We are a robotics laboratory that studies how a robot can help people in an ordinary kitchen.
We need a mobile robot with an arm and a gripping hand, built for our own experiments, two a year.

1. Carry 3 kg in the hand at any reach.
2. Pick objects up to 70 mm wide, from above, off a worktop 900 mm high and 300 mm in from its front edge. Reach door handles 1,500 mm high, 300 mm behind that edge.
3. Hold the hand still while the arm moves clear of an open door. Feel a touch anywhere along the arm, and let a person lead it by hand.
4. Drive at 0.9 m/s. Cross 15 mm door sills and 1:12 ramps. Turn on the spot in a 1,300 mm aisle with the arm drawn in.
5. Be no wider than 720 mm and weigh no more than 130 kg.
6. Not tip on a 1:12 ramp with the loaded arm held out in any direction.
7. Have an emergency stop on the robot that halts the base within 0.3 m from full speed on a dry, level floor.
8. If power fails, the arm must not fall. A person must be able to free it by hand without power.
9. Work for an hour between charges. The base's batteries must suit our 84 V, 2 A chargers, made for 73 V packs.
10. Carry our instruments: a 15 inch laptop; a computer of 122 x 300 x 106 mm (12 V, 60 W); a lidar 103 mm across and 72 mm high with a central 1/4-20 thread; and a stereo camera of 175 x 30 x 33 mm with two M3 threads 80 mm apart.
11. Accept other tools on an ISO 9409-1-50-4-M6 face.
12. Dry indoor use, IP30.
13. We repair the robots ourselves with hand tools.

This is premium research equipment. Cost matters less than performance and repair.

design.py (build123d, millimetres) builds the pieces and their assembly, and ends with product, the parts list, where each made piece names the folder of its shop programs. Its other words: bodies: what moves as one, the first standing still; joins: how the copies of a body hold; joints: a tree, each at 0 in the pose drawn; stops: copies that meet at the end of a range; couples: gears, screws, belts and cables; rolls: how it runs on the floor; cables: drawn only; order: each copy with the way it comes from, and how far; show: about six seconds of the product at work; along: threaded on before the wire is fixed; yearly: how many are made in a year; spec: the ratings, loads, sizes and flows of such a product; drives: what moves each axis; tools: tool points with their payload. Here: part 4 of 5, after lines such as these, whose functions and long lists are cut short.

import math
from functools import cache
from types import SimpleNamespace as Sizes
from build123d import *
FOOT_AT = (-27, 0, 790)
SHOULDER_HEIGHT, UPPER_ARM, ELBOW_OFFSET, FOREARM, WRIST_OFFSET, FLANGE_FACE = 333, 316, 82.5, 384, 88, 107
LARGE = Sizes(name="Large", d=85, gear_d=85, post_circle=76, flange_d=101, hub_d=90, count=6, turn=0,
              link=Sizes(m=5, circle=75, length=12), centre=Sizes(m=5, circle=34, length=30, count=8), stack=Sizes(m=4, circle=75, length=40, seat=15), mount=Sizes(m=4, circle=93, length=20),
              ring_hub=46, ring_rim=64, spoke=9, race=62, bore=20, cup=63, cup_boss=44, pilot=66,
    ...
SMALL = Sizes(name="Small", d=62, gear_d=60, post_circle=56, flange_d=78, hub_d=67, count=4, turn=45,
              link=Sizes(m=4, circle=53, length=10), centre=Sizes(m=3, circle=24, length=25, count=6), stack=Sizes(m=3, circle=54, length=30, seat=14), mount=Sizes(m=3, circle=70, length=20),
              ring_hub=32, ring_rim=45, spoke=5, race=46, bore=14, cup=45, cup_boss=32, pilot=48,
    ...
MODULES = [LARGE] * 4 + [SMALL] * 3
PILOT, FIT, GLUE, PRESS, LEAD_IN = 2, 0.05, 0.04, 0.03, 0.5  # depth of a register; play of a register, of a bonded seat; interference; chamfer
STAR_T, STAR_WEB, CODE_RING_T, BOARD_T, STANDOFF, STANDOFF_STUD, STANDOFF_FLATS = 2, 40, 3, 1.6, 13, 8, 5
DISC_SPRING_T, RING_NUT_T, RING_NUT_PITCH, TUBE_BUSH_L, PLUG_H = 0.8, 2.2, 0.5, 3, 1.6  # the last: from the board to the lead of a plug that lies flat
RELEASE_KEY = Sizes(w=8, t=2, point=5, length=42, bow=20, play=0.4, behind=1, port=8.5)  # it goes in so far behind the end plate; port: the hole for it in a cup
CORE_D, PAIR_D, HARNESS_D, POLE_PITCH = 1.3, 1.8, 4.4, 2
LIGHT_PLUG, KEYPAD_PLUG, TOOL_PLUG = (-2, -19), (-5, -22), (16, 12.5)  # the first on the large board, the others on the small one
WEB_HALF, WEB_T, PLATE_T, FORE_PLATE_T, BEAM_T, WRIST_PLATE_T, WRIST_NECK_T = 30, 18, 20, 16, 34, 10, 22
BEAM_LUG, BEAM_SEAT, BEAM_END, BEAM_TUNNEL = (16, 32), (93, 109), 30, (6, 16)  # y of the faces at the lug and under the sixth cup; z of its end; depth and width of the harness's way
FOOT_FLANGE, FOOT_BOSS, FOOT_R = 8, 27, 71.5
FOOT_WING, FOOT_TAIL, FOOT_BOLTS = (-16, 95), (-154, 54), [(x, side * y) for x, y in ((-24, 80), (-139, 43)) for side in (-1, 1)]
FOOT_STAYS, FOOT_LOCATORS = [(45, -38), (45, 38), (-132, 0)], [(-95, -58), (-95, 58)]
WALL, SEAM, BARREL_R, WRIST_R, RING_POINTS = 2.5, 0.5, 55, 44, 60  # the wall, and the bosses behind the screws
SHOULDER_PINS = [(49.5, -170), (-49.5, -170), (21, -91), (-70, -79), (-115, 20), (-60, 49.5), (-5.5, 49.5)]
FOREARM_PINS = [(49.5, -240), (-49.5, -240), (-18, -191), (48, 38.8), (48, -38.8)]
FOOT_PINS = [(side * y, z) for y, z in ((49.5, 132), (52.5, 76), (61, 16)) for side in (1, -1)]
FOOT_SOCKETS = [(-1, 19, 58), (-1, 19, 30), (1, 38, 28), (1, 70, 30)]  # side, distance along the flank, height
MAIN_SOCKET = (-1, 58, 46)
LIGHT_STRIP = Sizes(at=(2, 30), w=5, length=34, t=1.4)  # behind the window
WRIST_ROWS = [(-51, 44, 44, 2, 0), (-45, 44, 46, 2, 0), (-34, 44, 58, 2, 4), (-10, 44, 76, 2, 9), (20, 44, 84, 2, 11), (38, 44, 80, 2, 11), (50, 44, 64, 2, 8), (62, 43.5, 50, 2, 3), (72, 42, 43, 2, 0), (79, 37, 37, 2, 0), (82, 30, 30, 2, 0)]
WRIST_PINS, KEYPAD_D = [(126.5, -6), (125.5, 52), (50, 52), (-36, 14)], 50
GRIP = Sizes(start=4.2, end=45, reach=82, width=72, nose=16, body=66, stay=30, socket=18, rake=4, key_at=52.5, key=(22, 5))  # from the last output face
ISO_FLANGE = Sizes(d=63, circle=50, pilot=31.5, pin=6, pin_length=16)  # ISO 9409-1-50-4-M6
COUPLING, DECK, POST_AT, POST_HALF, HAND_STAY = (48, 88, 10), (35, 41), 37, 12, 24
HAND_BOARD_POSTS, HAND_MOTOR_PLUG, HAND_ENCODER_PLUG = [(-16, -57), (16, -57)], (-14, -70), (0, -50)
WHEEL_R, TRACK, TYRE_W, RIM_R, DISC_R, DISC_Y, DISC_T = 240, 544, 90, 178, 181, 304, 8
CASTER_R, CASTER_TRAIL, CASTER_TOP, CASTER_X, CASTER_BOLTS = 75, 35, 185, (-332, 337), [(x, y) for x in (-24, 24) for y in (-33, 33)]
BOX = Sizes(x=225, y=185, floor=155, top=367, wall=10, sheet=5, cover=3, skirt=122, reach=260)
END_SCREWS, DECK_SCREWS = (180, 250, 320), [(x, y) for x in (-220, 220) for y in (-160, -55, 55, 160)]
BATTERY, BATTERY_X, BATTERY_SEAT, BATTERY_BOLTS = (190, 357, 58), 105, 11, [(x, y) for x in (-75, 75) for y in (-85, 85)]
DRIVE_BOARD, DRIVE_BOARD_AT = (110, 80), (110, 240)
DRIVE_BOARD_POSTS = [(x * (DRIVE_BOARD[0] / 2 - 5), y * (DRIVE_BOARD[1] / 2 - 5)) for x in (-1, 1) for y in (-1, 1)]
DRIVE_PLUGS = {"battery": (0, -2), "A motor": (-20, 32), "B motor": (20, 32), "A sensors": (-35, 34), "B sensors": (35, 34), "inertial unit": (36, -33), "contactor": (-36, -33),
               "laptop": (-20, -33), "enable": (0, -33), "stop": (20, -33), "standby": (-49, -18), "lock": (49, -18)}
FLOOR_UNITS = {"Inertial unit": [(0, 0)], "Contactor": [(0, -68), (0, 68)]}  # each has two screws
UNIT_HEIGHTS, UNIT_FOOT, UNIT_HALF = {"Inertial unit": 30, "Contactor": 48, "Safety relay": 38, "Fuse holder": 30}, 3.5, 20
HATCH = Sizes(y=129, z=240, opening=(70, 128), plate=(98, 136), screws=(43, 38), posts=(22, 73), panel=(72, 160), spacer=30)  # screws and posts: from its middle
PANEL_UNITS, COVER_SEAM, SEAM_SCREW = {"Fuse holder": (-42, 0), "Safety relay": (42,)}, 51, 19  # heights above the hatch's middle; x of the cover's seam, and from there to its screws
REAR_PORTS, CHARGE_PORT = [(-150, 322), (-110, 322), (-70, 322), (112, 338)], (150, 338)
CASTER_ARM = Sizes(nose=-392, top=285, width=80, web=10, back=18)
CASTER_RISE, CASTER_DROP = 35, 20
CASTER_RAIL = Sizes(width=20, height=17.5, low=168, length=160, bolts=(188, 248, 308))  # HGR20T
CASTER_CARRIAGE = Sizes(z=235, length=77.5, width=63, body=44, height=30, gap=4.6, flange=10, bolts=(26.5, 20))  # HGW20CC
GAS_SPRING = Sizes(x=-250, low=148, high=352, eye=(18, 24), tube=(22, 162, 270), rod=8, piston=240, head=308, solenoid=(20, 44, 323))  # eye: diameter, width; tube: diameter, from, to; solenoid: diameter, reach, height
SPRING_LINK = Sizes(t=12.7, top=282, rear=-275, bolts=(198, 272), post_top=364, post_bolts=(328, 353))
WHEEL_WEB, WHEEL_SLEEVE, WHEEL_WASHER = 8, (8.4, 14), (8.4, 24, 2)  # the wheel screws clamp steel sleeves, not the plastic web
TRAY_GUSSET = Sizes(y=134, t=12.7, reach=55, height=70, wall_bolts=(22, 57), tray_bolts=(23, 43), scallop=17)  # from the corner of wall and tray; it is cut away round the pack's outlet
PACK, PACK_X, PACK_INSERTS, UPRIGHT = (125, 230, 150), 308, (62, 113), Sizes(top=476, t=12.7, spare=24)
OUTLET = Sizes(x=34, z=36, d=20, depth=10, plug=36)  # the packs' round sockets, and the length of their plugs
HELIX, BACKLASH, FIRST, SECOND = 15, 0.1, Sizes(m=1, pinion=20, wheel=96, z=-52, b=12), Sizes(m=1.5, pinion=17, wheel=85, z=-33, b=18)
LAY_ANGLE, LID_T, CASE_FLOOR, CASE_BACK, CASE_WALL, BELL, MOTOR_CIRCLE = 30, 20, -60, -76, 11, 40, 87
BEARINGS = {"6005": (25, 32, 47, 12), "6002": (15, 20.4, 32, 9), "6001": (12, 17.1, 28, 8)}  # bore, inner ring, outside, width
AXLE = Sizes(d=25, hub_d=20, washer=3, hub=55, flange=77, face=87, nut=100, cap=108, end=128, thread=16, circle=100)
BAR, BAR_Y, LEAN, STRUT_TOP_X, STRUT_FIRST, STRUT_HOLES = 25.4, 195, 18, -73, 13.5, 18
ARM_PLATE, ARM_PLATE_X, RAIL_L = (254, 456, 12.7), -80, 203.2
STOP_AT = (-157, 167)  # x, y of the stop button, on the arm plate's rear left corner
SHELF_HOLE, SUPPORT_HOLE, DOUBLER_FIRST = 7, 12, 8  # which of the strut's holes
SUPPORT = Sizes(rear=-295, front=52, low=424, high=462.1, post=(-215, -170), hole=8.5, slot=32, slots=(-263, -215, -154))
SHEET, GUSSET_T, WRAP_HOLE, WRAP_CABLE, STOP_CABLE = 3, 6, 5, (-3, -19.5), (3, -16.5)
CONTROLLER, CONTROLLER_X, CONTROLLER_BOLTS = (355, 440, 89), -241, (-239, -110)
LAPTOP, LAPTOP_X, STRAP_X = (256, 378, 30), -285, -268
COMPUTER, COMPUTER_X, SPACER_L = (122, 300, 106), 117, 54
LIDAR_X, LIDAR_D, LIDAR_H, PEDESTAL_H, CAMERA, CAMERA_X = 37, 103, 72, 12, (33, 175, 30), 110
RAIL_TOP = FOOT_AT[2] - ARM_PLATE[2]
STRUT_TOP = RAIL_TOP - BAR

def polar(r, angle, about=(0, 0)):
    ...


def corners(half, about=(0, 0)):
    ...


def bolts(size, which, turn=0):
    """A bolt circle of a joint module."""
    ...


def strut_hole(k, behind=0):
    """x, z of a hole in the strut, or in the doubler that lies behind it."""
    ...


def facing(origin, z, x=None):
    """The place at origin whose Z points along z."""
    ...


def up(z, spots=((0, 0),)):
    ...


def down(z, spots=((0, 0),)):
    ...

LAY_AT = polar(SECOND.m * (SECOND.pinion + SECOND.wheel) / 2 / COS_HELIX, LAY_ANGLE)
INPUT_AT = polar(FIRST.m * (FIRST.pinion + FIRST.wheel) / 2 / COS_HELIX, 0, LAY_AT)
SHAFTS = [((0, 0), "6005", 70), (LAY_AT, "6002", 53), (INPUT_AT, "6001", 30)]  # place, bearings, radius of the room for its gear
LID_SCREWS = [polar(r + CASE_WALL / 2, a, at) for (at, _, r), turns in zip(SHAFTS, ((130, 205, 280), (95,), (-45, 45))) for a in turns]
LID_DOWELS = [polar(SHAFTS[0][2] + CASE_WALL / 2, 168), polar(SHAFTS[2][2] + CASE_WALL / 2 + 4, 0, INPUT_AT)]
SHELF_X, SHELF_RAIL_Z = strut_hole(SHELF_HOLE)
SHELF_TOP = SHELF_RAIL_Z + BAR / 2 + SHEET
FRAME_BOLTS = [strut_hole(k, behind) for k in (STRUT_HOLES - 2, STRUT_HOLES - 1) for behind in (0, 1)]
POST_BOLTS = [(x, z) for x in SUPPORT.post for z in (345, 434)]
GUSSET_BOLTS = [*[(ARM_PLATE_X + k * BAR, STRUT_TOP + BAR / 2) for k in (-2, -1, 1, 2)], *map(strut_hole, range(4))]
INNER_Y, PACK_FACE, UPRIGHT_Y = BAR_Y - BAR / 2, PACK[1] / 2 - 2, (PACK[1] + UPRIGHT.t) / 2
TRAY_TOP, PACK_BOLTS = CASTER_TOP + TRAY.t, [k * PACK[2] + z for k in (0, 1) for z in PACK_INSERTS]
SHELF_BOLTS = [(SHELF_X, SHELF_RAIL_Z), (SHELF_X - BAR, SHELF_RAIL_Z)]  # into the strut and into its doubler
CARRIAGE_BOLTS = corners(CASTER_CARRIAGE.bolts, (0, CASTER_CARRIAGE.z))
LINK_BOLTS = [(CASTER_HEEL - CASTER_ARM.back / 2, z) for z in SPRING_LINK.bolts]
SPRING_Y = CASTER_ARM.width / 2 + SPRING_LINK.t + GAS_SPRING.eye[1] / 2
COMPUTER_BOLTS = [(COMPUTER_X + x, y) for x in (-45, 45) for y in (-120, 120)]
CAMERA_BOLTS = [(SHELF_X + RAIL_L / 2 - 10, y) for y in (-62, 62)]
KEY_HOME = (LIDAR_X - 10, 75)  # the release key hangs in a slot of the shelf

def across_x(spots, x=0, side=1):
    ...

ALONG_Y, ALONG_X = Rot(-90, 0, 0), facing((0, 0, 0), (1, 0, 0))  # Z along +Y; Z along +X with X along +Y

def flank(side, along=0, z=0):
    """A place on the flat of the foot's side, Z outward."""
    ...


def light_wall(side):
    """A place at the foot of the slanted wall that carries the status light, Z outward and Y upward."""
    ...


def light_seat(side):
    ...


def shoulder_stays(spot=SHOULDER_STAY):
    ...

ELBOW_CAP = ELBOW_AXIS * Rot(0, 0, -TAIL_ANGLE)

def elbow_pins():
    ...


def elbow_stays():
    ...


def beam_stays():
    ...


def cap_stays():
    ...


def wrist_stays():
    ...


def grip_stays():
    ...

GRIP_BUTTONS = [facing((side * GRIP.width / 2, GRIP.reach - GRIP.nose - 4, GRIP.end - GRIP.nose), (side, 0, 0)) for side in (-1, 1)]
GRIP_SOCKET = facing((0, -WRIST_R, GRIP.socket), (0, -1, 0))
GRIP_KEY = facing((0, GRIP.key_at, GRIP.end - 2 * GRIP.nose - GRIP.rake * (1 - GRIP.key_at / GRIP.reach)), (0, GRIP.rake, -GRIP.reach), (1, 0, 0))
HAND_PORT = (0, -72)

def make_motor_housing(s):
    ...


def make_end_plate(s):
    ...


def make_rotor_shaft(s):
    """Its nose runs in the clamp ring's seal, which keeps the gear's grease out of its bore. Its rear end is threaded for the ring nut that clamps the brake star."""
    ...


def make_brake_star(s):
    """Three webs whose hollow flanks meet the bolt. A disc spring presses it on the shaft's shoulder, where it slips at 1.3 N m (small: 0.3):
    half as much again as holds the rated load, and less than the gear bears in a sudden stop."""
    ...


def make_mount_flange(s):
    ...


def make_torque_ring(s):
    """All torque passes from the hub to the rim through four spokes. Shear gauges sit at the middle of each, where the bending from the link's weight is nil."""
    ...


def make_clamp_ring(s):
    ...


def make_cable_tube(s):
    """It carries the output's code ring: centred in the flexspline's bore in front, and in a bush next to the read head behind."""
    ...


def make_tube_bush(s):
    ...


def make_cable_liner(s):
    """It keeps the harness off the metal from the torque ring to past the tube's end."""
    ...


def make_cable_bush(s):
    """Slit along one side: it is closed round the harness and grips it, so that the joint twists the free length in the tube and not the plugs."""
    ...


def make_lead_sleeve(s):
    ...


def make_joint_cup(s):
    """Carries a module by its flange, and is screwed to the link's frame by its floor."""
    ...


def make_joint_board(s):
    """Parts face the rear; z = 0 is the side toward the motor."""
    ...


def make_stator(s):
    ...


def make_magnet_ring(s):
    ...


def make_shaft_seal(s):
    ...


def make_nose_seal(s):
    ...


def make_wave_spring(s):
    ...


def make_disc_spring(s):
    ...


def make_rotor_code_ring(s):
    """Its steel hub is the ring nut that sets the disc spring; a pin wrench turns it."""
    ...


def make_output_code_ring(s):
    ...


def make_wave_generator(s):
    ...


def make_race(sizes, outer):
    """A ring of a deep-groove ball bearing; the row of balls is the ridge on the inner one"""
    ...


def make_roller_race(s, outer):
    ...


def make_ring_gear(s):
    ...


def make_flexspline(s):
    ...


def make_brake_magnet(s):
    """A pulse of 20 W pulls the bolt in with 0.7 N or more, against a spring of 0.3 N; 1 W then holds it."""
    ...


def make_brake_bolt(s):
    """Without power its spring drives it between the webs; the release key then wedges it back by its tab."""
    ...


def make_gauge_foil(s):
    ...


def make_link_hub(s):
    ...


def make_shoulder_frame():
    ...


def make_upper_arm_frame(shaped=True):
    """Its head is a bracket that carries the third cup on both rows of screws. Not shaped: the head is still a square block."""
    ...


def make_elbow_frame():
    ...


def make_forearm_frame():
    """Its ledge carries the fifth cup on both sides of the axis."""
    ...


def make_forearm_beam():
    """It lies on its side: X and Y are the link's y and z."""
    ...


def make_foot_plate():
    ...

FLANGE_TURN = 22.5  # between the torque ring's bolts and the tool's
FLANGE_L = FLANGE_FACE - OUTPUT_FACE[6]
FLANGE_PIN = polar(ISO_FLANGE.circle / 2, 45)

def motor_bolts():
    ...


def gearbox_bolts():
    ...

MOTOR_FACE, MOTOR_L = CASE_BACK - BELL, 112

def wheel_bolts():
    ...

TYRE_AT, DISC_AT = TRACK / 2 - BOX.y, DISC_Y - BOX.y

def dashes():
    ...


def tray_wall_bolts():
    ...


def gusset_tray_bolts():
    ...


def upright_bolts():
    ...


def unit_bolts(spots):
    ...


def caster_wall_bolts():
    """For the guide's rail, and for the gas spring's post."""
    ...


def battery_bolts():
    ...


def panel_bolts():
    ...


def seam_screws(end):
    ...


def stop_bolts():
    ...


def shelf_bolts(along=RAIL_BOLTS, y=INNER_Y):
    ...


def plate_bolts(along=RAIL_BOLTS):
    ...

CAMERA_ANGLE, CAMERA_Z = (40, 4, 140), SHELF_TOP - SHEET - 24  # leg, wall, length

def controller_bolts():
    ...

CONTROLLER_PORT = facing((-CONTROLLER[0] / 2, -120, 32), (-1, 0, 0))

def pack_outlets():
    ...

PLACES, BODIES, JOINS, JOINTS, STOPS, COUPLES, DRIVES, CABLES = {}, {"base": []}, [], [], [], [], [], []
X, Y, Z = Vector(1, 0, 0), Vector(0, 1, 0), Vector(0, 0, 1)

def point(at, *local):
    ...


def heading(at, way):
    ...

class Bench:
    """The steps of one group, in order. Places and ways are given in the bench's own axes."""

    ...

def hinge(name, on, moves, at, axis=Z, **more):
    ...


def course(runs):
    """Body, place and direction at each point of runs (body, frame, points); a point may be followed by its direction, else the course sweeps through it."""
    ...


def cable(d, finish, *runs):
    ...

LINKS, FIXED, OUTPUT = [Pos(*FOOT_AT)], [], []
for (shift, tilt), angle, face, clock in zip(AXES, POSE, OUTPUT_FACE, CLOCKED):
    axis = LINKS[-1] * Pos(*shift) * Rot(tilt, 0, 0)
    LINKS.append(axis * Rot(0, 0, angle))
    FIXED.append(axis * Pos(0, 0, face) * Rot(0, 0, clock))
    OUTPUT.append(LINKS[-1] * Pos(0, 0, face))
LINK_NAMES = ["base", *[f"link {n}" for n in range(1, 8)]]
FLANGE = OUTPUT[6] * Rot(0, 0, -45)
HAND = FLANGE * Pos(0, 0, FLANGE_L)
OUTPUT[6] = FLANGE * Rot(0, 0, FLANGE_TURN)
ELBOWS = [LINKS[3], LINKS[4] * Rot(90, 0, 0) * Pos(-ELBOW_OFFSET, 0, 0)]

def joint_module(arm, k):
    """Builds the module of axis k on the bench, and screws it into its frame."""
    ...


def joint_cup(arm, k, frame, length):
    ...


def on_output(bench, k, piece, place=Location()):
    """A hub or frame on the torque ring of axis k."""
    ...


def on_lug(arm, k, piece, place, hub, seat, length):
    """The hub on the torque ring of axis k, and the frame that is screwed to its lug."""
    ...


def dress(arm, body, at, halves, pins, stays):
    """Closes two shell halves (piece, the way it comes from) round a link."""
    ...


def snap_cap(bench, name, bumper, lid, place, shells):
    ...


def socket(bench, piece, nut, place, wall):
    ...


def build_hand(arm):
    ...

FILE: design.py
def build_arm():
    arm, about = Bench(), Rot(0, 0, 180)
    arm.put("Foot plate", LINKS[0])
    joint_cup(arm, 0, "Foot plate", 16)
    joint_module(arm, 0)
    on_lug(arm, 0, "Shoulder frame", FIXED[1] * Pos(0, 0, -LARGE.gear - PILOT), about, WEB_T - 6.5, 25)
    joint_module(arm, 1)
    on_output(arm, 1, "Upper arm frame")
    joint_cup(arm, 2, "Upper arm frame", 16)
    joint_module(arm, 2)
    on_lug(arm, 2, "Elbow frame", FIXED[3] * Pos(0, 0, -LARGE.gear - PILOT), Location(), WEB_T - 6.5, 25)
    joint_module(arm, 3)
    on_output(arm, 3, "Forearm frame")
    joint_cup(arm, 4, "Forearm frame", 12)
    joint_module(arm, 4)
    on_lug(arm, 4, "Forearm beam", LINKS[5] * ALONG_X, Location(), BEAM_LUG[1] - BEAM_LUG[0], 25)
    joint_cup(arm, 5, "Forearm beam", 16)
    joint_module(arm, 5)
    arm.put("Wrist band", FIXED[5], Vector(heading(FIXED[5], Z)), 60, "link 5", ("Small mount flange-2", "glue"))
    bench, shells = dress(arm, "link 5", LINKS[5], [("Forearm front shell", X), ("Forearm back shell", -X)], across_x(FOREARM_PINS), beam_stays())
    cap = bench.aside()
    cap.put("Forearm lid", way=Y, travel=40, join=(cap.put("Forearm bumper"), "glue"))
    bench.bring("forearm cap", cap, Y, 60)
    bench.stay(cap_stays())
    wrist = arm.aside("link 6", LINKS[6])
    wrist.steps = arm.steps
    wrist.put("Wrist back shell", way=Z, travel=70)
    on_lug(arm, 5, "Wrist frame", FIXED[6] * Pos(0, 0, -SMALL.gear - PILOT), about, WRIST_PLATE_T, 20)
    wrist.stay(wrist_stays(), 8)
    joint_module(arm, 6)
    wrist.put("Keypad", Pos(WRIST_OFFSET, 0, 0) * ALONG_Y, Z, 70)
    front = wrist.put("Wrist front shell", way=Z, travel=70)
    wrist.pin(up(0, WRIST_PINS))
    snap_cap(wrist, "wrist cap", "Wrist bumper", "Wrist lid", Location(), [front])

    tool = arm.aside("link 7", FLANGE)
    tool.steps = arm.steps
    pinned = tool.aside()
    flange = pinned.put("Tool flange")
    pinned.put("Tool dowel", Pos(*FLANGE_PIN, FLANGE_L + 6 - ISO_FLANGE.pin_length), Z, 30, join=(flange, "press"))
    tool.bring("tool flange", pinned, Z, 40)
    tool.screw(SMALL.link.m, 30, up(23.5, bolts(SMALL, SMALL.link, FLANGE_TURN)))
    grip = tool.aside()
    shell = grip.put("Grip shell")
    for at, piece in [*[(at, "Grip button") for at in GRIP_BUTTONS], (GRIP_KEY, "Grip key"), (GRIP_SOCKET, "Hand socket")]:
        grip.put(piece, at, Vector(heading(at, Z)), 20, join=(shell, "glue"))
    tool.bring("grip", grip, Z, 70)
    tool.stay(grip_stays())
    build_hand(arm)

    for k in (1, 0):
        bench, shells = dress(arm, LINK_NAMES[3 + k], ELBOWS[k], [("Elbow barrel shell", Y), ("Elbow cheek shell", -Y)], elbow_pins(), elbow_stays())
        snap_cap(bench, f"elbow cap {k + 1}", "Elbow bumper", "Elbow lid", ELBOW_CAP, shells[:1])
    for body, at in (("link 2", LINKS[2] * Rot(-90, 0, 0)), ("link 1", LINKS[1])):
        dress(arm, body, at, [("Shoulder front shell", X), ("Shoulder back shell", -X)], across_x(SHOULDER_PINS), shoulder_stays())

    foot = arm.aside("base", LINKS[0])
    foot.steps = arm.steps
    tail = foot.aside()
    shell = tail.put("Foot back shell")
    for at in FOOT_SOCKETS:
        socket(tail, "Signal socket", "Socket nut M12", flank(*at), WALL)
    socket(tail, "Arm socket", "Socket nut M20", flank(*MAIN_SOCKET), WALL)
    for side, piece in ((-1, "Near light guide"), (1, "Far light guide")):
        tail.put(piece, light_wall(side), Vector(heading(light_wall(side), Z)), 10, join=(shell, "glue"))
        tail.put("Light strip", light_seat(side), Vector(polar(1, -side * 55)), 30, join=(shell, "glue"))
    foot.bring("foot tail", tail, -X, 160)
    foot.put("Foot front shell", way=X, travel=90)
    foot.pin(across_x(FOOT_PINS) + down(FOOT_FLANGE, FOOT_STAYS))
    return arm


def build_wheel_drive(side, label):
    """A side plate with its gearbox and motor."""
    at, wheel, lay, motor = side * facing((0, -BOX.y, WHEEL_R), -Y), f"{label} wheel", f"{label} lay shaft", f"{label} motor"
    box, lay_turn = Bench("base", at), LAY_ANGLE + 180 + 180 / SECOND.pinion
    places = [Rot(0, 0, LAY_ANGLE), Pos(*LAY_AT) * Rot(0, 0, lay_turn), Pos(*INPUT_AT) * Rot(0, 0, 180 + (180 - lay_turn * FIRST.wheel) / FIRST.pinion)]
    case = box.put("Gearbox case")
    # Each shaft goes in with its lower bearing on it, and is turned into the mesh as it sinks. The axle, which comes last, has its upper bearing on it too.
    # The other two get theirs once the wheels have passed, each on an anvil that reaches its end through the case's floor.
    helix_lead = lambda gears: math.pi * gears.m * gears.wheel / math.sin(math.radians(HELIX))
    trains = [("Axle", "Axle key", "Second wheel", Z, helix_lead(SECOND)), ("Lay shaft", "Lay key", "First wheel", -Z, -helix_lead(FIRST)), ("Input shaft", None, None, None, 0)]
    shafts, gears = [], []
    for (shaft, key, gear, way, lead), (spot, name, _), body, place in list(zip(trains, SHAFTS, (wheel, lay, motor), places))[::-1]:
        train = box.aside(body, place)
        shafts.insert(0, train.put(shaft))
        if gear:
            train.put(key, way=X, travel=20)
            gears.insert(0, train.put(gear, way=way, travel=200))
        JOINS.append([train.bearing(f"Bearing {name}", Pos(0, 0, CASE_FLOOR - BEARINGS[name][3]), body, "base", -Z)[0], shafts[0], "press"])
        if body == wheel:
            JOINS.append([train.bearing(f"Bearing {name}", Pos(0, 0, -LID_T), body, "base", Z, 170)[0], shafts[0], "press"])
        box.bring(f"{label} {shaft.lower()}", train, Z, 100, **({"lead": lead, "at": point(at, *spot, 0)} if lead else {}))
    for (spot, name, _), body, shaft in zip(SHAFTS[1:], (lay, motor), shafts[1:]):
        JOINS.append([box.bearing(f"Bearing {name}", Pos(*spot, -LID_T), body, "base", Z, 170)[0], shaft, "press"])
    box.put("Sealing cap", Pos(*LAY_AT, CASE_BACK), -Z, 20, join=(case, "press"))
    box.put("Dowel 5x16", up(-LID_T - 7.5, LID_DOWELS), Z, 30, join=(case, "press"))
    top = box.aside()
    top.put("Axle seal", way=Z, travel=20, join=(top.put("Gearbox lid"), "press"))
    box.bring(f"{label} gearbox lid", top, Z, 170)
    box.screw(5, 25, up(-5.5, LID_SCREWS))
    box.put("Motor bell", Pos(*INPUT_AT), -Z, 60)
    coupling = box.put("Motor coupling", places[2], -Z, 50, motor, (shafts[2], "clamp"))
    unit = box.step([box.copy("Wheel motor", Pos(*INPUT_AT)), box.copy("Wheel motor shaft", places[2], motor)], -Z, 60)
    JOINS.append([coupling, unit[1], "clamp"])
    box.screw(5, 55, down(MOTOR_FACE - 8, motor_bolts()))
    box.put("Side plate", way=Z, travel=150)
    box.screw(6, 20, up(BOX.wall, gearbox_bolts()))

    ahead = Vector(heading(at.inverse(), Y))
    for body, place, z in zip((wheel, lay, motor), places, (SECOND.z, SECOND.z, FIRST.z)):
        hinge(body, "base", body, at * Pos(place.position) * Pos(0, 0, z), ahead)
    COUPLES.extend([{"follows": lay, "drive": wheel, "ratio": -SECOND.wheel / SECOND.pinion, "between": [shafts[1], gears[0]]}, {"follows": motor, "drive": lay, "ratio": -FIRST.wheel / FIRST.pinion, "between": [shafts[2], gears[1]]}])
    DRIVES.append({"joint": wheel, "by": unit, "rated": 45, "peak": 100, "speed": 240})
    return box


def build_wheel(robot, side, label):
    bench, keyed = Bench(f"{label} wheel", side * facing((0, -BOX.y, WHEEL_R), -Y)), Rot(0, 0, LAY_ANGLE)
    bench.steps = robot.steps
    bench.put("Washer M20", Pos(0, 0, AXLE.hub - AXLE.washer), Z, 90)
    bench.put("Hub key", keyed, Vector(heading(keyed, X)), 20)
    bench.put("Wheel hub", keyed, Z, 90)
    bench.put("Washer M16", Pos(0, 0, AXLE.nut - AXLE.washer), Z, 40)
    bench.put("Axle nut", keyed * Pos(0, 0, AXLE.nut), Z, 40)
    rim, _ = bench.step([bench.copy("Rim", keyed), bench.copy("Tyre", keyed * Pos(0, 0, TYRE_AT))], Z, 120)
    on_circle = lambda z: [keyed * at for at in up(AXLE.face + z, wheel_bolts())]
    bench.put("Wheel sleeve", on_circle(0), Z, 40, join=(rim, "press"))
    bench.put("Washer M8", on_circle(WHEEL_WEB), Z, 40)
    bench.screw(8, 25, on_circle(WHEEL_WEB + WHEEL_WASHER[2]))
    face = bench.aside(place=Pos(0, 0, DISC_AT))
    face.put("Dash", dashes(), Z, 10, join=(face.put("Wheel disc"), "glue"))
    bench.bring(f"{label} wheel disc", face, Z, 40)
    bench.put("Hub cap", way=Z, travel=40)


def suspension(nose, wall):
    """The rear caster's arm with its guide and the gas spring's link."""
    body, c = "rear suspension", CASTER_CARRIAGE
    face, side = wall * Pos(0, 0, BOX.wall), CASTER_ARM.width / 2 + SPRING_LINK.t
    nose.put("Caster arm", Rot(90, 0, 0), body=body)
    nose.step([nose.copy("Caster rail", face), nose.copy("Caster carriage", face, body)], X, 40)
    nose.screw(5, 20, [face * at for at in down(c.height - c.flange, CARRIAGE_BOLTS)], body=body)
    nose.put("Spring link", Pos(0, side, 0) * Rot(90, 0, 0), Y, 30, body)
    nose.screw(6, 25, [facing((x, side, z), Y) for x, z in LINK_BOLTS], body=body)
    return body


def gas_spring(end, wall, body):
    """Screws the guide's rail to the rear wall, and sets the gas spring between its link and its post."""
    g, (rail_bolts, post_bolts) = GAS_SPRING, caster_wall_bolts()
    end.screw(6, 18, [wall * at for at in down(0, rail_bolts)])
    post = end.put("Spring post", Pos(0, SPRING_Y - g.eye[1] / 2, 0) * Rot(90, 0, 0), Y, 30)
    end.screw(6, 20, [wall * at for at in down(0, post_bolts)])
    unit = end.step([end.copy("Gas spring rod", Pos(g.x, SPRING_Y)), end.copy("Gas spring tube", Pos(g.x, SPRING_Y), body)], Y, 40)
    for z, on in ((g.low, body), (g.high, "base")):
        end.screw(8, 35, [facing((g.x, SPRING_Y + g.eye[1] / 2, z), Y)], body=on)
    JOINTS.append({"name": body, "type": "slide", "on": "base", "moves": body, "at": [-BOX.x - CASTER_RAIL.height, 0, CASTER_CARRIAGE.z], "axis": list(Z), "range": [-CASTER_DROP, CASTER_RISE], "holds_by": unit})
    STOPS.extend([{"joint": body, "at": -CASTER_DROP, "between": unit}, {"joint": body, "at": CASTER_RISE, "between": ["Spring link-1", post]}])


def fuse_panel(end, wall):
    at = wall * Pos(-HATCH.y, HATCH.z)
    panel = end.aside(place=at * Pos(0, 0, -HATCH.spacer))
    panel.put("Fuse panel", Pos(0, 0, -BOX.sheet))
    for piece, heights in PANEL_UNITS.items():
        panel.put(piece, [Pos(0, z) * Rot(0, 0, 90) for z in heights], Z, 60)
    panel.screw(4, 8, up(UNIT_FOOT, panel_bolts()))
    panel.put("Panel spacer", up(0, corners(HATCH.posts)), Z, 40)
    end.bring("fuse panel", panel, X, 60)
    end.screw(4, 45, [at * place for place in up(BOX.wall, corners(HATCH.posts))])
    end.put("Hatch", at * Pos(0, 0, BOX.wall), -X, 60)
    end.screw(4, 10, [at * place for place in up(BOX.wall + BOX.cover, corners(HATCH.screws))])


def caster(bench, k, label, on):
    swivel, at = f"{label} caster", Pos(CASTER_X[k], 0, 0)
    axle = at * Pos(-CASTER_TRAIL, 0, CASTER_R) * ALONG_Y
    bench.step([bench.copy("Caster plate", at, on), bench.copy("Caster fork", at, swivel), bench.copy("Caster wheel", axle, swivel + " wheel"), bench.copy("Caster tyre", axle, swivel + " wheel")], -Z, 30)
    bench.screw(6, 14, [at * place for place in down(CASTER_TOP - 4, CASTER_BOLTS)], body=on, sunk=CASTER_TOP)
    hinge(swivel, on, swivel, at * Pos(0, 0, CASTER_TOP - 16))
    hinge(swivel + " wheel", swivel, swivel + " wheel", axle)


SIDES = {"right": Location(), "left": Rot(0, 0, 180)}
REAR_WALL = facing((BOX.wall - BOX.x, 0, 0), -X, -Y)
CONTROLLER_AT, LAPTOP_AT = Pos(CONTROLLER_X, 0, SUPPORT.high), Pos(LAPTOP_X, 0, SUPPORT.high + CONTROLLER[2])
WRAP_AT = Pos(strut_hole(WRAP_HOLE)[0], -BAR_Y - BAR / 2, strut_hole(WRAP_HOLE)[1]) * Rot(0, -LEAN, 0)
STOP_WRAP_AT = Pos(0, 2 * BAR_Y + BAR, 0) * WRAP_AT * Rot(0, 0, 180)  # on the left strut
PACKS = [Pos(PACK_X, 0, TRAY_TOP + k * PACK[2]) for k in (0, 1)]


def sideways(spots, y, way):
    """Places at (x, z) on both sides of the robot, Z outward (1) or inward (-1)."""
    return [facing((x, side * y, z), Y * side * way) for side in (-1, 1) for x, z in spots]

def build_robot():
    robot = Bench()
    robot.put("Floor", Pos(0, 0, BOX.floor - BOX.sheet))
    for k, (label, side) in enumerate(zip(("rear", "front"), SIDES.values())):
        end, wall = robot.aside(), side * REAR_WALL
        outward, board = Vector(heading(wall, Z)), wall * Pos(*DRIVE_BOARD_AT, 0) * Rot(0, 180, 0)
        end.put(("Rear wall", "Front wall")[k], wall)
        nose, carrier = end.aside(), "base"
        if label == "rear":
            carrier = suspension(nose, wall)
        else:
            nose.put("Pack tray", Pos(0, 0, CASTER_TOP))
            nose.put("Upright", [facing((PACK_X, y, TRAY_TOP), -X, Z) for y in (-UPRIGHT_Y, UPRIGHT_Y)], Z, 30)
            nose.screw(5, 25, down(CASTER_TOP, upright_bolts()))
            nose.put("Tray gusset", [Pos(BOX.x, y + TRAY_GUSSET.t / 2, TRAY_TOP) * Rot(90, 0, 0) for y in (-TRAY_GUSSET.y, TRAY_GUSSET.y)], Z, 30)
            nose.screw(6, 25, down(CASTER_TOP, gusset_tray_bolts()))
        caster(nose, k, label, carrier)
        end.bring(f"{label} caster", nose, outward, 40)
        if label == "rear":
            gas_spring(end, wall, carrier)
            for y, z in REAR_PORTS:
                socket(end, "Base socket", "Socket nut M16", facing((-BOX.x, y, z), -X), BOX.wall)
            socket(end, "Charge socket", "Socket nut M20", facing((-BOX.x, *CHARGE_PORT), -X), BOX.wall)
            fuse_panel(end, wall)
        else:
            end.screw(6, 20, [wall * at for at in down(0, tray_wall_bolts())])
        end.screw(3, STANDOFF_STUD, [board * at for at in up(0, DRIVE_BOARD_POSTS)], "Standoff")
        end.put("Wheel drive board", board * Pos(0, 0, STANDOFF), -outward, 40)
        end.screw(3, 6, [board * at for at in up(STANDOFF + BOARD_T, DRIVE_BOARD_POSTS)])
        robot.bring(f"{label} end", end, outward, 80)
    robot.screw(5, 14, down(BOX.floor - BOX.sheet, DECK_SCREWS))
    robot.put("Battery", up(BOX.floor - BOX.sheet, [(-BATTERY_X, 0), (BATTERY_X, 0)]), -Z, 30)
    robot.screw(5, 16, down(BOX.floor - BOX.sheet - BATTERY_SEAT, battery_bolts()), sunk=BATTERY[2])
    for piece, spots in FLOOR_UNITS.items():
        robot.put(piece, up(BOX.floor, spots), Z, 240)
        robot.screw(4, 8, up(BOX.floor + UNIT_FOOT, unit_bolts(spots)))
    for label, side in SIDES.items():
        robot.bring(f"{label} drive", build_wheel_drive(side, label), Vector(heading(side, -Y)), 260)
    robot.screw(6, 20, sideways([(side * (BOX.x - BOX.wall / 2), z) for side in (-1, 1) for z in END_SCREWS], BAR_Y, 1))
    cover = robot.aside()
    cover.put("Cover", Pos(0, 0, BOX.top))
    cover.put("Computer spacer", up(BOX.top + BOX.cover, COMPUTER_BOLTS), Z, 30)
    cover.put("Computer", Pos(COMPUTER_X, 0, BOX.top + BOX.cover + SPACER_L), Z, 30)
    cover.screw(4, 65, down(BOX.top, COMPUTER_BOLTS))
    robot.bring("cover", cover, Z, 40)
    robot.put("Service lid", Pos(0, 0, BOX.top), -X, 290)
    robot.screw(5, 12, up(BOX.top + BOX.cover, DECK_SCREWS))
    robot.screw(4, 10, up(BOX.top + BOX.cover, seam_screws(-1) + seam_screws(1)))

    for side in (-1, 1):
        strut = Pos(STRUT_TOP_X, side * (BAR_Y + BAR / 2), STRUT_TOP) * Rot(0, 90 - LEAN, 0)
        robot.put("Strut", strut, Y * side, 40)
        robot.put("Strut doubler", strut * Pos(0, 0, -BAR), Y * side, 40)
        robot.put("Post plate", Pos(0, side * BAR_Y + GUSSET_T * (side > 0), 0) * Rot(90, 0, 0), Y * side, 40)
    robot.screw(6, 35, sideways(FRAME_BOLTS, BAR_Y + BAR, 1))
    robot.screw(6, 14, sideways([at for at in POST_BOLTS if at[1] < BOX.top], BAR_Y + GUSSET_T, 1))
    deck = robot.aside()
    deck.put("Controller", CONTROLLER_AT)
    deck.put("Support rail", up(0, [(0, -INNER_Y), (0, INNER_Y)]), -Z, 30)
    deck.screw(5, 45, [CONTROLLER_AT * at for at in down(SUPPORT.low - SUPPORT.high, controller_bolts())])
    robot.bring("deck", deck, -X, 480)
    robot.screw(6, 16, sideways([at for at in POST_BOLTS if at[1] > BOX.top], BAR_Y + GUSSET_T, 1))
    robot.screw(6, 40, sideways([strut_hole(SUPPORT_HOLE, behind) for behind in (0, 1)], BAR_Y - BAR, -1))
    robot.put("Laptop", LAPTOP_AT, Z, 40, join=("Controller-1", "rests"))
    robot.put("Laptop strap", Pos(STRAP_X - LAPTOP_X, 0, 0) * LAPTOP_AT, Z, 40, join=("Controller-1", "glue"))
    shelf = robot.aside()
    shelf.put("Shelf", Pos(0, 0, SHELF_TOP - SHEET))
    shelf.put("Shelf rail", up(SHELF_RAIL_Z, [(SHELF_X, -INNER_Y), (SHELF_X, INNER_Y)]), -Z, 30)
    shelf.screw(6, 14, up(SHELF_TOP, shelf_bolts()))
    shelf.put("Lidar pedestal", Pos(LIDAR_X, 0, SHELF_TOP), Z, 30)
    shelf.step([shelf.copy(piece, Pos(LIDAR_X, 0, SHELF_TOP + PEDESTAL_H)) for piece in ("Lidar", "Lidar window")], Z, 30)
    shelf.screw(6.35, 22, down(SHELF_TOP - SHEET, [(LIDAR_X, 0)]), "Lidar screw")
    eye = shelf.aside()
    eye.put("Camera bracket", Pos(CAMERA_X, 0, SHELF_TOP - SHEET))
    eye.put("Camera", Pos(CAMERA_X, 0, CAMERA_Z), X, 30)
    eye.screw(3, 10, [facing((CAMERA_X - CAMERA_ANGLE[1], y, CAMERA_Z), -X) for y in (-40, 40)])
    shelf.bring("camera", eye, -Z, 40)
    shelf.screw(4, 8, up(SHELF_TOP, CAMERA_BOLTS))
    robot.bring("shelf", shelf, X, 300)
    robot.screw(6, 40, sideways(SHELF_BOLTS, BAR_Y - BAR, -1))
    robot.put("Top rail", up(STRUT_TOP + BAR / 2, [(ARM_PLATE_X, side * (BAR_Y + BAR / 2)) for side in (-1, 1)]), Z, 30)
    for side in (-1, 1):
        robot.put("Gusset", Pos(0, side * BAR_Y + GUSSET_T * (side < 0), 0) * Rot(90, 0, 0), -Y * side, 30)
    robot.screw(6, 20, sideways(GUSSET_BOLTS, BAR_Y - GUSSET_T, -1))
    robot.put("Arm plate", Pos(0, 0, RAIL_TOP), Z, 30)
    robot.screw(6, 25, up(FOOT_AT[2], plate_bolts()))
    robot.step([robot.copy(piece, Pos(*STOP_AT, FOOT_AT[2])) for piece in ("Stop box", "Stop button")], Z, 30)
    robot.screw(4, 10, up(FOOT_AT[2] + 3, stop_bolts()))
    for at, handle in zip(PACKS, ("Folded pack handle", "Raised pack handle")):
        robot.step([robot.copy("Power pack", at), robot.copy("Pack panel", at), robot.copy("Pack panel", at * Rot(0, 0, 180)), robot.copy(handle, at)], X, 150)
    robot.screw(5, 20, sideways([(PACK_X, TRAY_TOP + z) for z in PACK_BOLTS], UPRIGHT_Y + UPRIGHT.t / 2, 1))
    for at, panel in zip(PACKS, ("Pack panel-1", "Pack panel-3")):
        robot.put("Pack plug", [at * outlet for outlet in pack_outlets()], -Y, 30, join=(panel, "press"))
    robot.put("Release key", Pos(KEY_HOME[0] - RELEASE_KEY.t / 2, KEY_HOME[1], SHELF_TOP) * ALONG_X, Z, 50, join=("Shelf-1", "rests"))
    for label, side in SIDES.items():
        build_wheel(robot, side, label)
    robot.bring("arm", build_arm(), Z, 100)
    robot.screw(8, 20, [LINKS[0] * at for at in up(FOOT_FLANGE, FOOT_BOLTS)])
    for piece, at in [("Arm plug", LINKS[0] * flank(*MAIN_SOCKET) * Pos(0, 0, 4)), ("Arm plug", CONTROLLER_AT * CONTROLLER_PORT * Pos(0, 0, -8.1)), *[("Base plug", facing((-BOX.x - 4, y, z), -X)) for y, z in REAR_PORTS]]:
        robot.put(piece, at, Vector(heading(at, Z)), 20)
    JOINS.append([robot.step([robot.copy("Cable wrap", WRAP_AT)], None, 0, in_place="wound"), "Strut-1", "glue"])
    JOINS.append([robot.step([robot.copy("Stop cable wrap", STOP_WRAP_AT)], None, 0, in_place="wound"), "Strut-2", "glue"])
    return robot.steps


ORDER = build_robot()


# ================================================================ cables
FOOT, WORLD = LINKS[0], Location()


def board_rear(s):
    return -s.board - BOARD_T


def loop_top(s):
    """Where the cores start their quarter turn into a plug that lies flat."""
    return board_rear(s) - PLUG_H - s.plug_at + s.loop_at


def plugs(k, side, mouth=None):
    """The power plug and the bus plug (-1: in, 1: out) of a joint's board."""
    s = MODULES[k]
    return Sizes(body=LINK_NAMES[k], at=FIXED[k], power=(*(mouth or (side * s.plug_at, 0)), board_rear(s) - PLUG_H), bus=(side * s.bus_plug[0], s.bus_plug[1], board_rear(s), Z * -side))


def bundle(start, runs, end, angles=(20, 110, 200, 290)):
    """Cores that lie at these angles round the bus pair. At a board they fan out into its plugs; at a socket they end as they lie."""
    spots, across, cores = course(runs), Vector(heading(runs[0][1], Y)), [[] for _ in angles]
    for body, at, way in spots:
        across = (across - way * across.dot(way)).normalized()
        for core, angle in zip(cores, angles):
            a, b = polar((PAIR_D + CORE_D) / 2, angle)
            core.append((body, WORLD, [(*(at + across * a + way.cross(across) * b), way)]))
    pair = list(runs)
    for plug, last in ((start, 0), (end, -1)):
        if plug:
            (x, y, z), along = plug.power, Vector(heading(plug.at, Y))
            pair.insert(len(pair) * -last, (plug.body, plug.at, [plug.bus]))
            for pole, core in enumerate(sorted(cores, key=lambda core: Vector(core[last][2][0][:3]).dot(along))):
                core.insert(len(core) * -last, (plug.body, plug.at, [(x, y + (pole - (len(cores) - 1) / 2) * POLE_PITCH, z, X)]))
    cable(PAIR_D, "#6b3fa0 rubber", *pair)
    for core in cores:
        cable(CORE_D, "grey rubber", *core)


def into_board(k):
    return LINK_NAMES[k], FIXED[k], [(-MODULES[k].loop_at, 0, loop_top(MODULES[k]), Z)]


def through_joint(k, start=None):
    """Round behind the board of axis k, and through its tube."""
    s = MODULES[k]
    (x, y), top = start or (s.loop_at, 0), loop_top(s)
    return [(LINK_NAMES[k], FIXED[k], [(x, y, top, -Z), (x / 2, y / 2, top - math.hypot(x, y) / 2, (-x, -y, 0)), (0, 0, top, Z)]), (LINK_NAMES[k + 1], OUTPUT[k], [(0, 0, 0, Z), (0, 0, s.hub_t, Z)])]


# From each board to the next. The crimped contacts pass the liner bare and are then clicked into their housings.
# The harness is plugged before the next module goes into its seat; the spare length is then drawn back into the link.
bundle(None, [("base", FOOT * flank(*MAIN_SOCKET), [(0, 0, -12, -Z)]), ("base", FOOT, [(-68, -12, 36), (-54, -2, 18), (-35, 0, 14), (-LARGE.loop_at, 0, 27, Z)]), into_board(0)], plugs(0, -1))
for k, route in enumerate([
        (LINKS[1], [(-3, 0, -152), (-20, -6, -130), (-36, -21, -115), (-37, -41, -100), (-36.5, -55, -70), (-30, -80, -46), (-23, -103, -32), (-20, -108, -12, Z)]),
        (LINKS[2], [(0, -3, 38), (-4, -16, 51), (-22, -44, 52), (-35, -65, 42), (-39, -73, 24), (-42, -84, 7), (-40, -97, 1), (-30, -103.5, 0, X), (-20, -113, 0, -Y)]),
        (LINKS[3], [(3, 0, -67), (12, 0, -58), (28, 3, -56), (48, 13, -61), (57, 33, -59), (57, 53, -46), (55, 70, -39), (55, 84, -37), (60, 99, -26), (62.5, 104, -9, Z)]),
        (ELBOWS[1], [(81, 37, -2), (75, 50, -12), (62, 52, -38), (57, 40, -57), (56, 20, -58), (45, 4, -45), (27, 0, -40), (SMALL.loop_at, 0, -53, -Z), (SMALL.loop_at, 0, -67, -Z)]),
        (LINKS[5], [(3, 0, -196), (16, 7, -180), (20.5, 31, -156), (20, 64, -134), (20, 85, -107), (20, 89, -80), (21, 89, -54), (23, 96, -30), (28, 97, -10, Z), (20, 96.5, 0, -X), (SMALL.loop_at, 90, 0, -Y)]),
        (LINKS[6], [(0, 1, 22), (7, 9, 33), (30, 26, 32), (52, 42, 14), (66, 41, 3)])]):
    bundle(plugs(k, 1), [*through_joint(k), (LINK_NAMES[k + 1], *route), into_board(k + 1)], plugs(k + 1, -1))
bundle(plugs(6, 1, TOOL_PLUG), [*through_joint(6, (SMALL.loop_at - 3, TOOL_PLUG[1] / 2 - 1)), ("link 7", FLANGE, [(0, -12, GRIP.socket, -Y), (0, 8 - WRIST_R, GRIP.socket, -Y)])], None, (0, 180))
BOARD_FACE = DECK[0] - STANDOFF - BOARD_T
cable(4, "black rubber", ("link 7", FLANGE, [(0, -WRIST_R - 2, GRIP.socket, -Y), (0, -58, GRIP.socket, -Y), (*HAND_PORT, GRIP.socket + 14, Z)]), ("link 7", HAND, [(*HAND_PORT, 4, Z), (*HAND_PORT, BOARD_FACE, Z)]))
cable(2, "orange rubber", ("link 7", HAND, [(-HAND_MOTOR_PLUG[0], HAND_MOTOR_PLUG[1], BOARD_FACE, -Z), (16, -58, 10), (18, -38, 16), (17, -24, 18), (11.4, -11.4, 18)]))
cable(1.5, "grey rubber", ("link 7", HAND, [(*HAND_ENCODER_PLUG, BOARD_FACE, -Z), (-7, -49.5, 13, -X), (-17, -40, 15), (-17, -24, 18), (-11.4, -11.4, 18)]))
for side, at in zip((-1, 1), GRIP_BUTTONS):
    for finish, apart in (("red rubber", 1), ("black rubber", -1)):
        round_flange = [(side * x, y, z + apart) for angle, z in ((48, 20), (20, 15), (-10, 14), (-40, 14), (-65, 16)) for x, y in [polar(GRIP.body / 2 + 4, angle)]]
        cable(1.2, finish, ("link 7", FLANGE * Pos(0, 0, apart) * at, [(0, 0, -8, -Z)]),
              ("link 7", FLANGE, [(side * 20, 52, 27 + apart), (side * 20, 40, 24 + apart), *round_flange, (side * 4, -GRIP.body / 2 - 4, GRIP.socket + apart, -X * side)]))
cable(1.8, "black rubber", ("link 7", FLANGE * GRIP_KEY, [(0, 0, -8, -Z)]),
      ("link 7", FLANGE, [(7, 48, 25), (16, 38, 20), *[(*polar(GRIP.body / 2 + 4, angle), z) for angle, z in ((44, 14), (20, 10), (-10, 9), (-40, 9), (-65, 12))], (3, -GRIP.body / 2 - 4, GRIP.socket - 3, -X)]))
cable(2, "black rubber", ("link 6", LINKS[6], [(WRIST_OFFSET, WRIST_ROWS[-1][0] - 4, 0, -Y)]), ("link 6", FIXED[6], [(*KEYPAD_PLUG, board_rear(SMALL), Z)]))
for side in (-1, 1):
    for d, finish, apart in ((0.8, "red rubber", 0.6), (1.5, "white rubber", -0.6)):  # a light strip's 12 V, and the returns of its three colours
        cable(d, finish, ("base", FOOT * light_seat(side), [(2 * side * apart, 4 - LIGHT_STRIP.length / 2, -LIGHT_STRIP.t - d / 2, -Y)]),
              ("base", FOOT * Pos(-apart, 0, apart), [(-14, side * 51, 15), (-26, side * 45, 12), (-42, side * 33, 12), (-52, side * 17, 12), (-42, side * 8, 12, X), (-24, side * 7, 15),
                                                      (-13, side * 6, 32, Z), (-13, side * 6 - 6, 40.5, -Y), (-9 - side, -18, 41.5)]),
              ("base", FIXED[0], [(LIGHT_PLUG[0] - 2 * apart, LIGHT_PLUG[1] + side * 0.8, board_rear(LARGE), Z)]))

for side, along, z in FOOT_SOCKETS:
    across = [(-along - 26, 4, z + 10)] if side > 0 else [(-53, -33, z), (-60, -18, (z + MAIN_SOCKET[2]) / 2), (-70, -18, (z + 2 * MAIN_SOCKET[2]) / 3)]
    cable(2, "grey rubber", ("base", FOOT * flank(side, along, z), [(0, 0, -12, -Z) if side > 0 else (-6, 0, -9, -X)]), ("base", FOOT, across),
          ("base", FOOT * flank(*MAIN_SOCKET), [(-4 * side, (z - MAIN_SOCKET[2]) / 4, -12, Z)]))
cable(11, "black rubber", ("base", FOOT * flank(*MAIN_SOCKET), [(0, 0, 66, Z)]),
      ("base", WORLD, [(-114, -196, 828), (-94, -245, 778)]), ("base", WRAP_AT, [(*WRAP_CABLE, 40, -Z), (*WRAP_CABLE, -28, -Z)]),
      ("base", WORLD, [(-42, -234, 526), (-108, -232, 450), (-200, -218, 404), (-300, -205, 408), (-410, -180, 410), (-516, -144, 411), (-533, -128, 454), (-511, -120, 486)]),
      ("base", CONTROLLER_AT * CONTROLLER_PORT, [(0, 0, 54, -Z)]))
cable(5, "#1f4fc4 rubber", ("base", WORLD, [(-418.5, -60, 510, -X), (-470, -70, 520), (-530, -100, 480), (-520, -150, 424), (-440, -190, 428), (-372, -228, 470), (-330, -230, 545), (-322, -212, 564), (-322, -189, 564, Y)]))
(LOW_REAR, LOW_FRONT), (HIGH_REAR, HIGH_FRONT) = ([point(at * outlet, 0, 0, OUTLET.plug - OUTLET.depth) for outlet in pack_outlets()] for at in PACKS)
cable(7, "black rubber", ("base", WORLD, [(*HIGH_REAR, -Y), (248, -167, 388, -X), (190, -162, 396), (0, -140, 400), (-250, -60, 402), (-420, -10, 430), (-460, 0, 480), (-418.5, 0, 510, X)]))
cable(6, "black rubber", ("base", WORLD, [(*HIGH_FRONT, -Y), (347, -163, 362), (367, -166, 291), (411, -149, 199), (418, -139, 290), (388, -150, 300), (352, -166, 258), (*LOW_FRONT, Y)]))
cable(5, "black rubber", ("base", WORLD, [(*LOW_REAR, -Y), (270, -161, 258), (250, -156, 330), (222, -140, 420), (200, -110, 456), (178, -100, 460, -X)]))
cable(6, "black rubber", ("base", WORLD, [(LIDAR_X - LIDAR_D / 2, 0, 606, -X), (-50, 0, 604), (-100, -10, 596), (-132, -30, 590), (-136, -60, 570), (-112, -90, 566), (-40, -110, 556), (20, -110, 510), (56, -110, 500, X)]))
cable(4, "black rubber", ("base", WORLD, [(CAMERA_X, 80, CAMERA_Z, -X), (70, 90, 550), (36, 100, 526), (38, 106, 496), (56, 110, 488, X)]))
cable(4, "black rubber", ("base", WORLD, [(56, 0, 480, -X), (10, 0, 500), (-50, 30, 558), (-110, 60, 564), (-157, 70, 564, -X)]))
PORT_ENDS = [(-BOX.x - 44, y, z, -X) for y, z in REAR_PORTS]
cable(5, "grey rubber", ("base", WORLD, [PORT_ENDS[0], (-320, -156, 300), (-400, -170, 270), (-412, -180, 232), (-340, -200, 208), (-268, -208, 270), (-270, -210, 370), (-340, -212, 430), (-400, -232, 470), (-392, -232, 545), (-384, -212, 564), (-384, -189, 564, Y)]))
cable(4, "black rubber", ("base", WORLD, [PORT_ENDS[1], (-330, -114, 300), (-410, -120, 250), (-420, -124, 196), (-385, -120, 176), (-368, -110, 230), (-380, -100, 320), (-400, -96, 420), (-446, -92, 470), (-436, -90, 496), (-418.5, -90, 500, X)]))
# The stop button's lead passes below the service lid's way out, and goes up the left strut.
cable(5, "black rubber", ("base", WORLD, [PORT_ENDS[2], (-306, -64, 336), (-328, -34, 346), (-330, 40, 346), (-326, 130, 348), (-300, 200, 366), (-200, 218, 404), (-108, 232, 450), (-42, 234, 526)]),
      ("base", STOP_WRAP_AT, [(*STOP_CABLE, -28, Z), (*STOP_CABLE, 40, Z)]),
      ("base", WORLD, [(-80, 234, 735), (-118, 246, 785), (-145, 232, 812), (STOP_AT[0], STOP_AT[1] + 33, FOOT_AT[2] + 21, -Y)]))
cable(4, "black rubber", ("base", WORLD, [PORT_ENDS[3], (-300, 110, 336), (-318, 88, 330, -Y), (GAS_SPRING.x - GAS_SPRING.solenoid[1], SPRING_Y, GAS_SPRING.solenoid[2], X)]))


def drive_plug(name, *before):
    """The last points of a cable that ends in a plug of the rear wheel drive board; before: its places further from the board."""
    x, (y, z) = BOX.wall - BOX.x + STANDOFF + BOARD_T, DRIVE_PLUGS[name]
    return [(x + away, y + across - DRIVE_BOARD_AT[0], z + above + DRIVE_BOARD_AT[1]) for away, across, above in before] + [(x, y - DRIVE_BOARD_AT[0], z + DRIVE_BOARD_AT[1], -X)]


def terminal(height, out, way=-Y, side=-1):
    """A terminal on the side of a unit behind the hatch: so high above the hatch's middle, so far out from the panel."""
    return BOX.wall - BOX.x + HATCH.spacer - out, HATCH.y + side * UNIT_HALF, HATCH.z + height, way


# From each battery to its fuse holder; from there to the first contactor, and to its board's standby plug; from the charge socket to both holders.
(REAR_FUSE, FRONT_FUSE), (RELAY,) = PANEL_UNITS.values()
INNER_PORTS = [(18 - BOX.x, y, z, X) for y, z in (*REAR_PORTS, CHARGE_PORT)]
cable(6, "red rubber", ("base", WORLD, [(-BATTERY_X, 0, BOX.floor + 7, Z), (-126, 12, 183), (-186, 56, 186), terminal(REAR_FUSE - 11, 20, Y)]))
cable(6, "red rubber", ("base", WORLD, [(BATTERY_X, 0, BOX.floor + 7, Z), (82, 12, 183), (0, 34, 180, -X), (-120, 42, 204), (-188, 66, 226), terminal(FRONT_FUSE - 11, 20, Y)]))
cable(6, "red rubber", ("base", WORLD, [terminal(REAR_FUSE + 11, 20), (-196, 30, 200), (-140, -40, 180), (-20, -60, 178, X)]))
cable(6, "red rubber", ("base", WORLD, [terminal(FRONT_FUSE + 11, 20), (-200, 64, 248), (-170, 34, 228), (-100, 52, 214), (-20, 60, 182, X)]))
cable(2, "red rubber", ("base", WORLD, [terminal(REAR_FUSE + 11, 10), (-184, 30, 208), (-166, -40, 192), (-148, -110, 186), *drive_plug("standby", (34, 14, -12))]))
cable(2, "red rubber", ("base", WORLD, [terminal(FRONT_FUSE - 11, 10), (-186, 82, 222), (-150, 84, 200), (-40, 103, 176), (40, 103, 176), (148, 103, 186)]), ("base", SIDES["left"], drive_plug("standby", (34, 14, -12))))
for height, out in ((REAR_FUSE, 22), (FRONT_FUSE, 12)):
    x, y, z, way = terminal(height + 11, out, side=1)
    cable(4, "red rubber", ("base", WORLD, [INNER_PORTS[4], (-194, 160, 332), (x, 170, 300, -Z), (x, 168, z + 18, -Z), (x, y, z, way)]))
for label, side in SIDES.items():
    # On each side: through both contactors to the board; a coil, the inertial unit; one winding and the sensors of each motor.
    motor_z = WHEEL_R + INPUT_AT[1]
    cable(6, "red rubber", ("base", side, [(-10, -48, 194, Y), (-10, 48, 194, Y)]))
    cable(6, "red rubber", ("base", side, [(-20, 76, 190, -X), (-70, 8, 204), (-130, -84, 214), *drive_plug("battery", (34, 4, -6))]))
    cable(2, "red rubber", ("base", side, [(-20, -80, 171, -X), (-60, -92, 168), (-120, -98, 172), *drive_plug("contactor", (40, 6, -12))]))
    cable(3, "grey rubber", ("base", side, [(-20, -8, 170, -X), (-60, -20, 186), (-104, -44, 194), *drive_plug("inertial unit", (50, 6, -10))]))
    for d, finish, plug, drop in ((7, "orange rubber", "motor", 0), (3, "grey rubber", "sensors", 12)):
        cable(d, finish, ("base", side, [(-INPUT_AT[0], -43, motor_z + drop, -Y), (-134, -72, motor_z + drop), *drive_plug(f"B {plug}", (32, 0, drop))]))
        cable(d, finish, ("base", side, [(INPUT_AT[0] - 38, -drop, motor_z, -X), (40, -30 - drop, 300), (-60, -84 - drop, 326), *drive_plug(f"A {plug}", (60, 4, 26))]))
link = drive_plug("laptop", (130, 70, 16), (36, 6, 2))
cable(3, "grey rubber", ("base", WORLD, [INNER_PORTS[0], (-182, -150, 306), (-186, -154, 256), *drive_plug("laptop", (20, 0, 14))]))
cable(3, "grey rubber", ("base", WORLD, [(*link[2][:3], X), *link[1::-1]]), ("base", SIDES["left"], link))
# From the safety relay: to the arm's enable socket and the stop button's, to the enable and stop plugs of both boards, and to the mirror contacts of both contactors.
for port, plug, out in zip(INNER_PORTS[1:], ("enable", "stop"), (10, 16)):
    x = terminal(RELAY, out)[0]
    cable(3, "grey rubber", ("base", WORLD, [terminal(RELAY + 14, out), (x + 14, 20, 304), (x + 16, port[1] + 24, 320), (*port[:3], -X)]))
    cable(3, "grey rubber", ("base", WORLD, [terminal(RELAY - 8, out), (x + 4, 30, 266), (x + 26, -50, 222), *drive_plug(plug, (24, 10, 3))]))
    cable(3, "grey rubber", ("base", WORLD, [terminal(RELAY - 14, out), (x + 6, 50, 258), (x + 44, 22 - out, 226), (0, 30 - out, 216), (120, 74 - out, 220)]), ("base", SIDES["left"], drive_plug(plug, (30, 6, 4))))
for y, out, way in ((-68, 18, [(-150, 34, 166), (-70, 30, 166), (-44, -30, 164)]), (68, 13, [(-150, 44, 168), (-70, 50, 166)])):
    x = terminal(RELAY, out)[0]
    cable(2, "grey rubber", ("base", WORLD, [terminal(RELAY - 11, out), (x, 56, 256), (x, 44, 190), *way, (-20, y * 0.8, 164, X)]))
# From the rear board to the socket of the gas spring's solenoid.
cable(2, "red rubber", ("base", WORLD, [INNER_PORTS[3], (-192, 96, 336, -Y), (-186, 10, 290), *drive_plug("lock", (20, 16, 10))]))


def copies(name, piece):
    return [place * piece for place in PLACES[name]]


if __name__ == "__main__":
    assembly = Compound(children=[
        *copies("Large motor housing", make_motor_housing(LARGE)),  # Large motor housing
        *copies("Large end plate", make_end_plate(LARGE)),  # Large end plate
        *copies("Large rotor shaft", make_rotor_shaft(LARGE)),  # Large rotor shaft
        *copies("Large brake star", make_brake_star(LARGE)),  # Large brake star
        *copies("Large mount flange", make_mount_flange(LARGE)),  # Large mount flange
        *copies("Large torque ring", make_torque_ring(LARGE)),  # Large torque ring
        *copies("Large clamp ring", make_clamp_ring(LARGE)),  # Large clamp ring
        *copies("Large cable tube", make_cable_tube(LARGE)),  # Large cable tube
        *copies("Large joint cup", make_joint_cup(LARGE)),  # Large joint cup
        *copies("Large link hub", make_link_hub(LARGE)),  # Large link hub
        *copies("Large drive board", make_joint_board(LARGE)),  # Large drive board
        *copies("Large stator", make_stator(LARGE)),  # Large stator
        *copies("Large magnet ring", make_magnet_ring(LARGE)),  # Large magnet ring
        *copies("Large shaft seal", make_shaft_seal(LARGE)),  # Large shaft seal
        *copies("Large nose seal", make_nose_seal(LARGE)),  # Large nose seal
        *copies("Large wave spring", make_wave_spring(LARGE)),  # Large wave spring
        *copies("Large brake magnet", make_brake_magnet(LARGE)),  # Large brake magnet
        *copies("Large brake bolt", make_brake_bolt(LARGE)),  # Large brake bolt
        *copies("Large rotor code ring", make_rotor_code_ring(LARGE)),  # Large rotor code ring
        *copies("Large output code ring", make_output_code_ring(LARGE)),  # Large output code ring
        *copies("Large wave generator", make_wave_generator(LARGE)),  # Large wave generator
        *copies("Large ring gear", make_ring_gear(LARGE)),  # Large ring gear
        *copies("Large flexspline", make_flexspline(LARGE)),  # Large flexspline
        *copies("Large gauge foil", make_gauge_foil(LARGE)),  # Large gauge foil
        *copies("Large cable liner", make_cable_liner(LARGE)),  # Large cable liner
        *copies("Large tube bush", make_tube_bush(LARGE)),  # Large tube bush
        *copies("Large disc spring", make_disc_spring(LARGE)),  # Large disc spring
        *copies("Large cable bush", make_cable_bush(LARGE)),  # Large cable bush
        *copies("Large lead sleeve", make_lead_sleeve(LARGE)),  # Large lead sleeve
        *copies("Large roller bearing inner ring", make_roller_race(LARGE, outer=False)),  # Large roller bearing inner ring
        *copies("Large roller bearing outer ring", make_roller_race(LARGE, outer=True)),  # Large roller bearing outer ring
        *copies("Small motor housing", make_motor_housing(SMALL)),  # Small motor housing
        *copies("Small end plate", make_end_plate(SMALL)),  # Small end plate
        *copies("Small rotor shaft", make_rotor_shaft(SMALL)),  # Small rotor shaft
        *copies("Small brake star", make_brake_star(SMALL)),  # Small brake star
        *copies("Small mount flange", make_mount_flange(SMALL)),  # Small mount flange
        *copies("Small torque ring", make_torque_ring(SMALL)),  # Small torque ring
        *copies("Small clamp ring", make_clamp_ring(SMALL)),  # Small clamp ring
        *copies("Small cable tube", make_cable_tube(SMALL)),  # Small cable tube
        *copies("Small joint cup", make_joint_cup(SMALL)),  # Small joint cup
        *copies("Small link hub", make_link_hub(SMALL)),  # Small link hub
        *copies("Small drive board", make_joint_board(SMALL)),  # Small drive board
        *copies("Small stator", make_stator(SMALL)),  # Small stator
        *copies("Small magnet ring", make_magnet_ring(SMALL)),  # Small magnet ring
        *copies("Small shaft seal", make_shaft_seal(SMALL)),  # Small shaft seal
        *copies("Small nose seal", make_nose_seal(SMALL)),  # Small nose seal
        *copies("Small wave spring", make_wave_spring(SMALL)),  # Small wave spring
        *copies("Small brake magnet", make_brake_magnet(SMALL)),  # Small brake magnet
        *copies("Small brake bolt", make_brake_bolt(SMALL)),  # Small brake bolt
        *copies("Small rotor code ring", make_rotor_code_ring(SMALL)),  # Small rotor code ring
        *copies("Small output code ring", make_output_code_ring(SMALL)),  # Small output code ring
        *copies("Small wave generator", make_wave_generator(SMALL)),  # Small wave generator
        *copies("Small ring gear", make_ring_gear(SMALL)),  # Small ring gear
        *copies("Small flexspline", make_flexspline(SMALL)),  # Small flexspline
        *copies("Small gauge foil", make_gauge_foil(SMALL)),  # Small gauge foil
        *copies("Small cable liner", make_cable_liner(SMALL)),  # Small cable liner
        *copies("Small tube bush", make_tube_bush(SMALL)),  # Small tube bush
        *copies("Small disc spring", make_disc_spring(SMALL)),  # Small disc spring
        *copies("Small cable bush", make_cable_bush(SMALL)),  # Small cable bush
        *copies("Small lead sleeve", make_lead_sleeve(SMALL)),  # Small lead sleeve
        *copies("Small roller bearing inner ring", make_roller_race(SMALL, outer=False)),  # Small roller bearing inner ring
        *copies("Small roller bearing outer ring", make_roller_race(SMALL, outer=True)),  # Small roller bearing outer ring
        *copies("Bearing 6804 inner ring", make_race(LARGE.ball, outer=False)),  # Bearing 6804 inner ring
        *copies("Bearing 6804 outer ring", make_race(LARGE.ball, outer=True)),  # Bearing 6804 outer ring
        *copies("Bearing 6802 inner ring", make_race(SMALL.ball, outer=False)),  # Bearing 6802 inner ring
        *copies("Bearing 6802 outer ring", make_race(SMALL.ball, outer=True)),  # Bearing 6802 outer ring
        *copies("Bearing 6005 inner ring", make_race(BEARINGS["6005"], outer=False)),  # Bearing 6005 inner ring
        *copies("Bearing 6005 outer ring", make_race(BEARINGS["6005"], outer=True)),  # Bearing 6005 outer ring
        *copies("Bearing 6002 inner ring", make_race(BEARINGS["6002"], outer=False)),  # Bearing 6002 inner ring
        *copies("Bearing 6002 outer ring", make_race(BEARINGS["6002"], outer=True)),  # Bearing 6002 outer ring

        *copies("Bearing 6001 inner ring", make_race(BEARINGS["6001"], outer=False)),  # Bearing 6001 inner ring
        *copies("Bearing 6001 outer ring", make_race(BEARINGS["6001"], outer=True)),  # Bearing 6001 outer ring
        *copies("Foot plate", make_foot_plate()),  # Foot plate
        *copies("Shoulder frame", make_shoulder_frame()),  # Shoulder frame
        *copies("Upper arm frame", make_upper_arm_frame()),  # Upper arm frame
        *copies("Elbow frame", make_elbow_frame()),  # Elbow frame
        *copies("Forearm frame", make_forearm_frame()),  # Forearm frame
        *copies("Forearm beam", make_forearm_beam()),  # Forearm beam
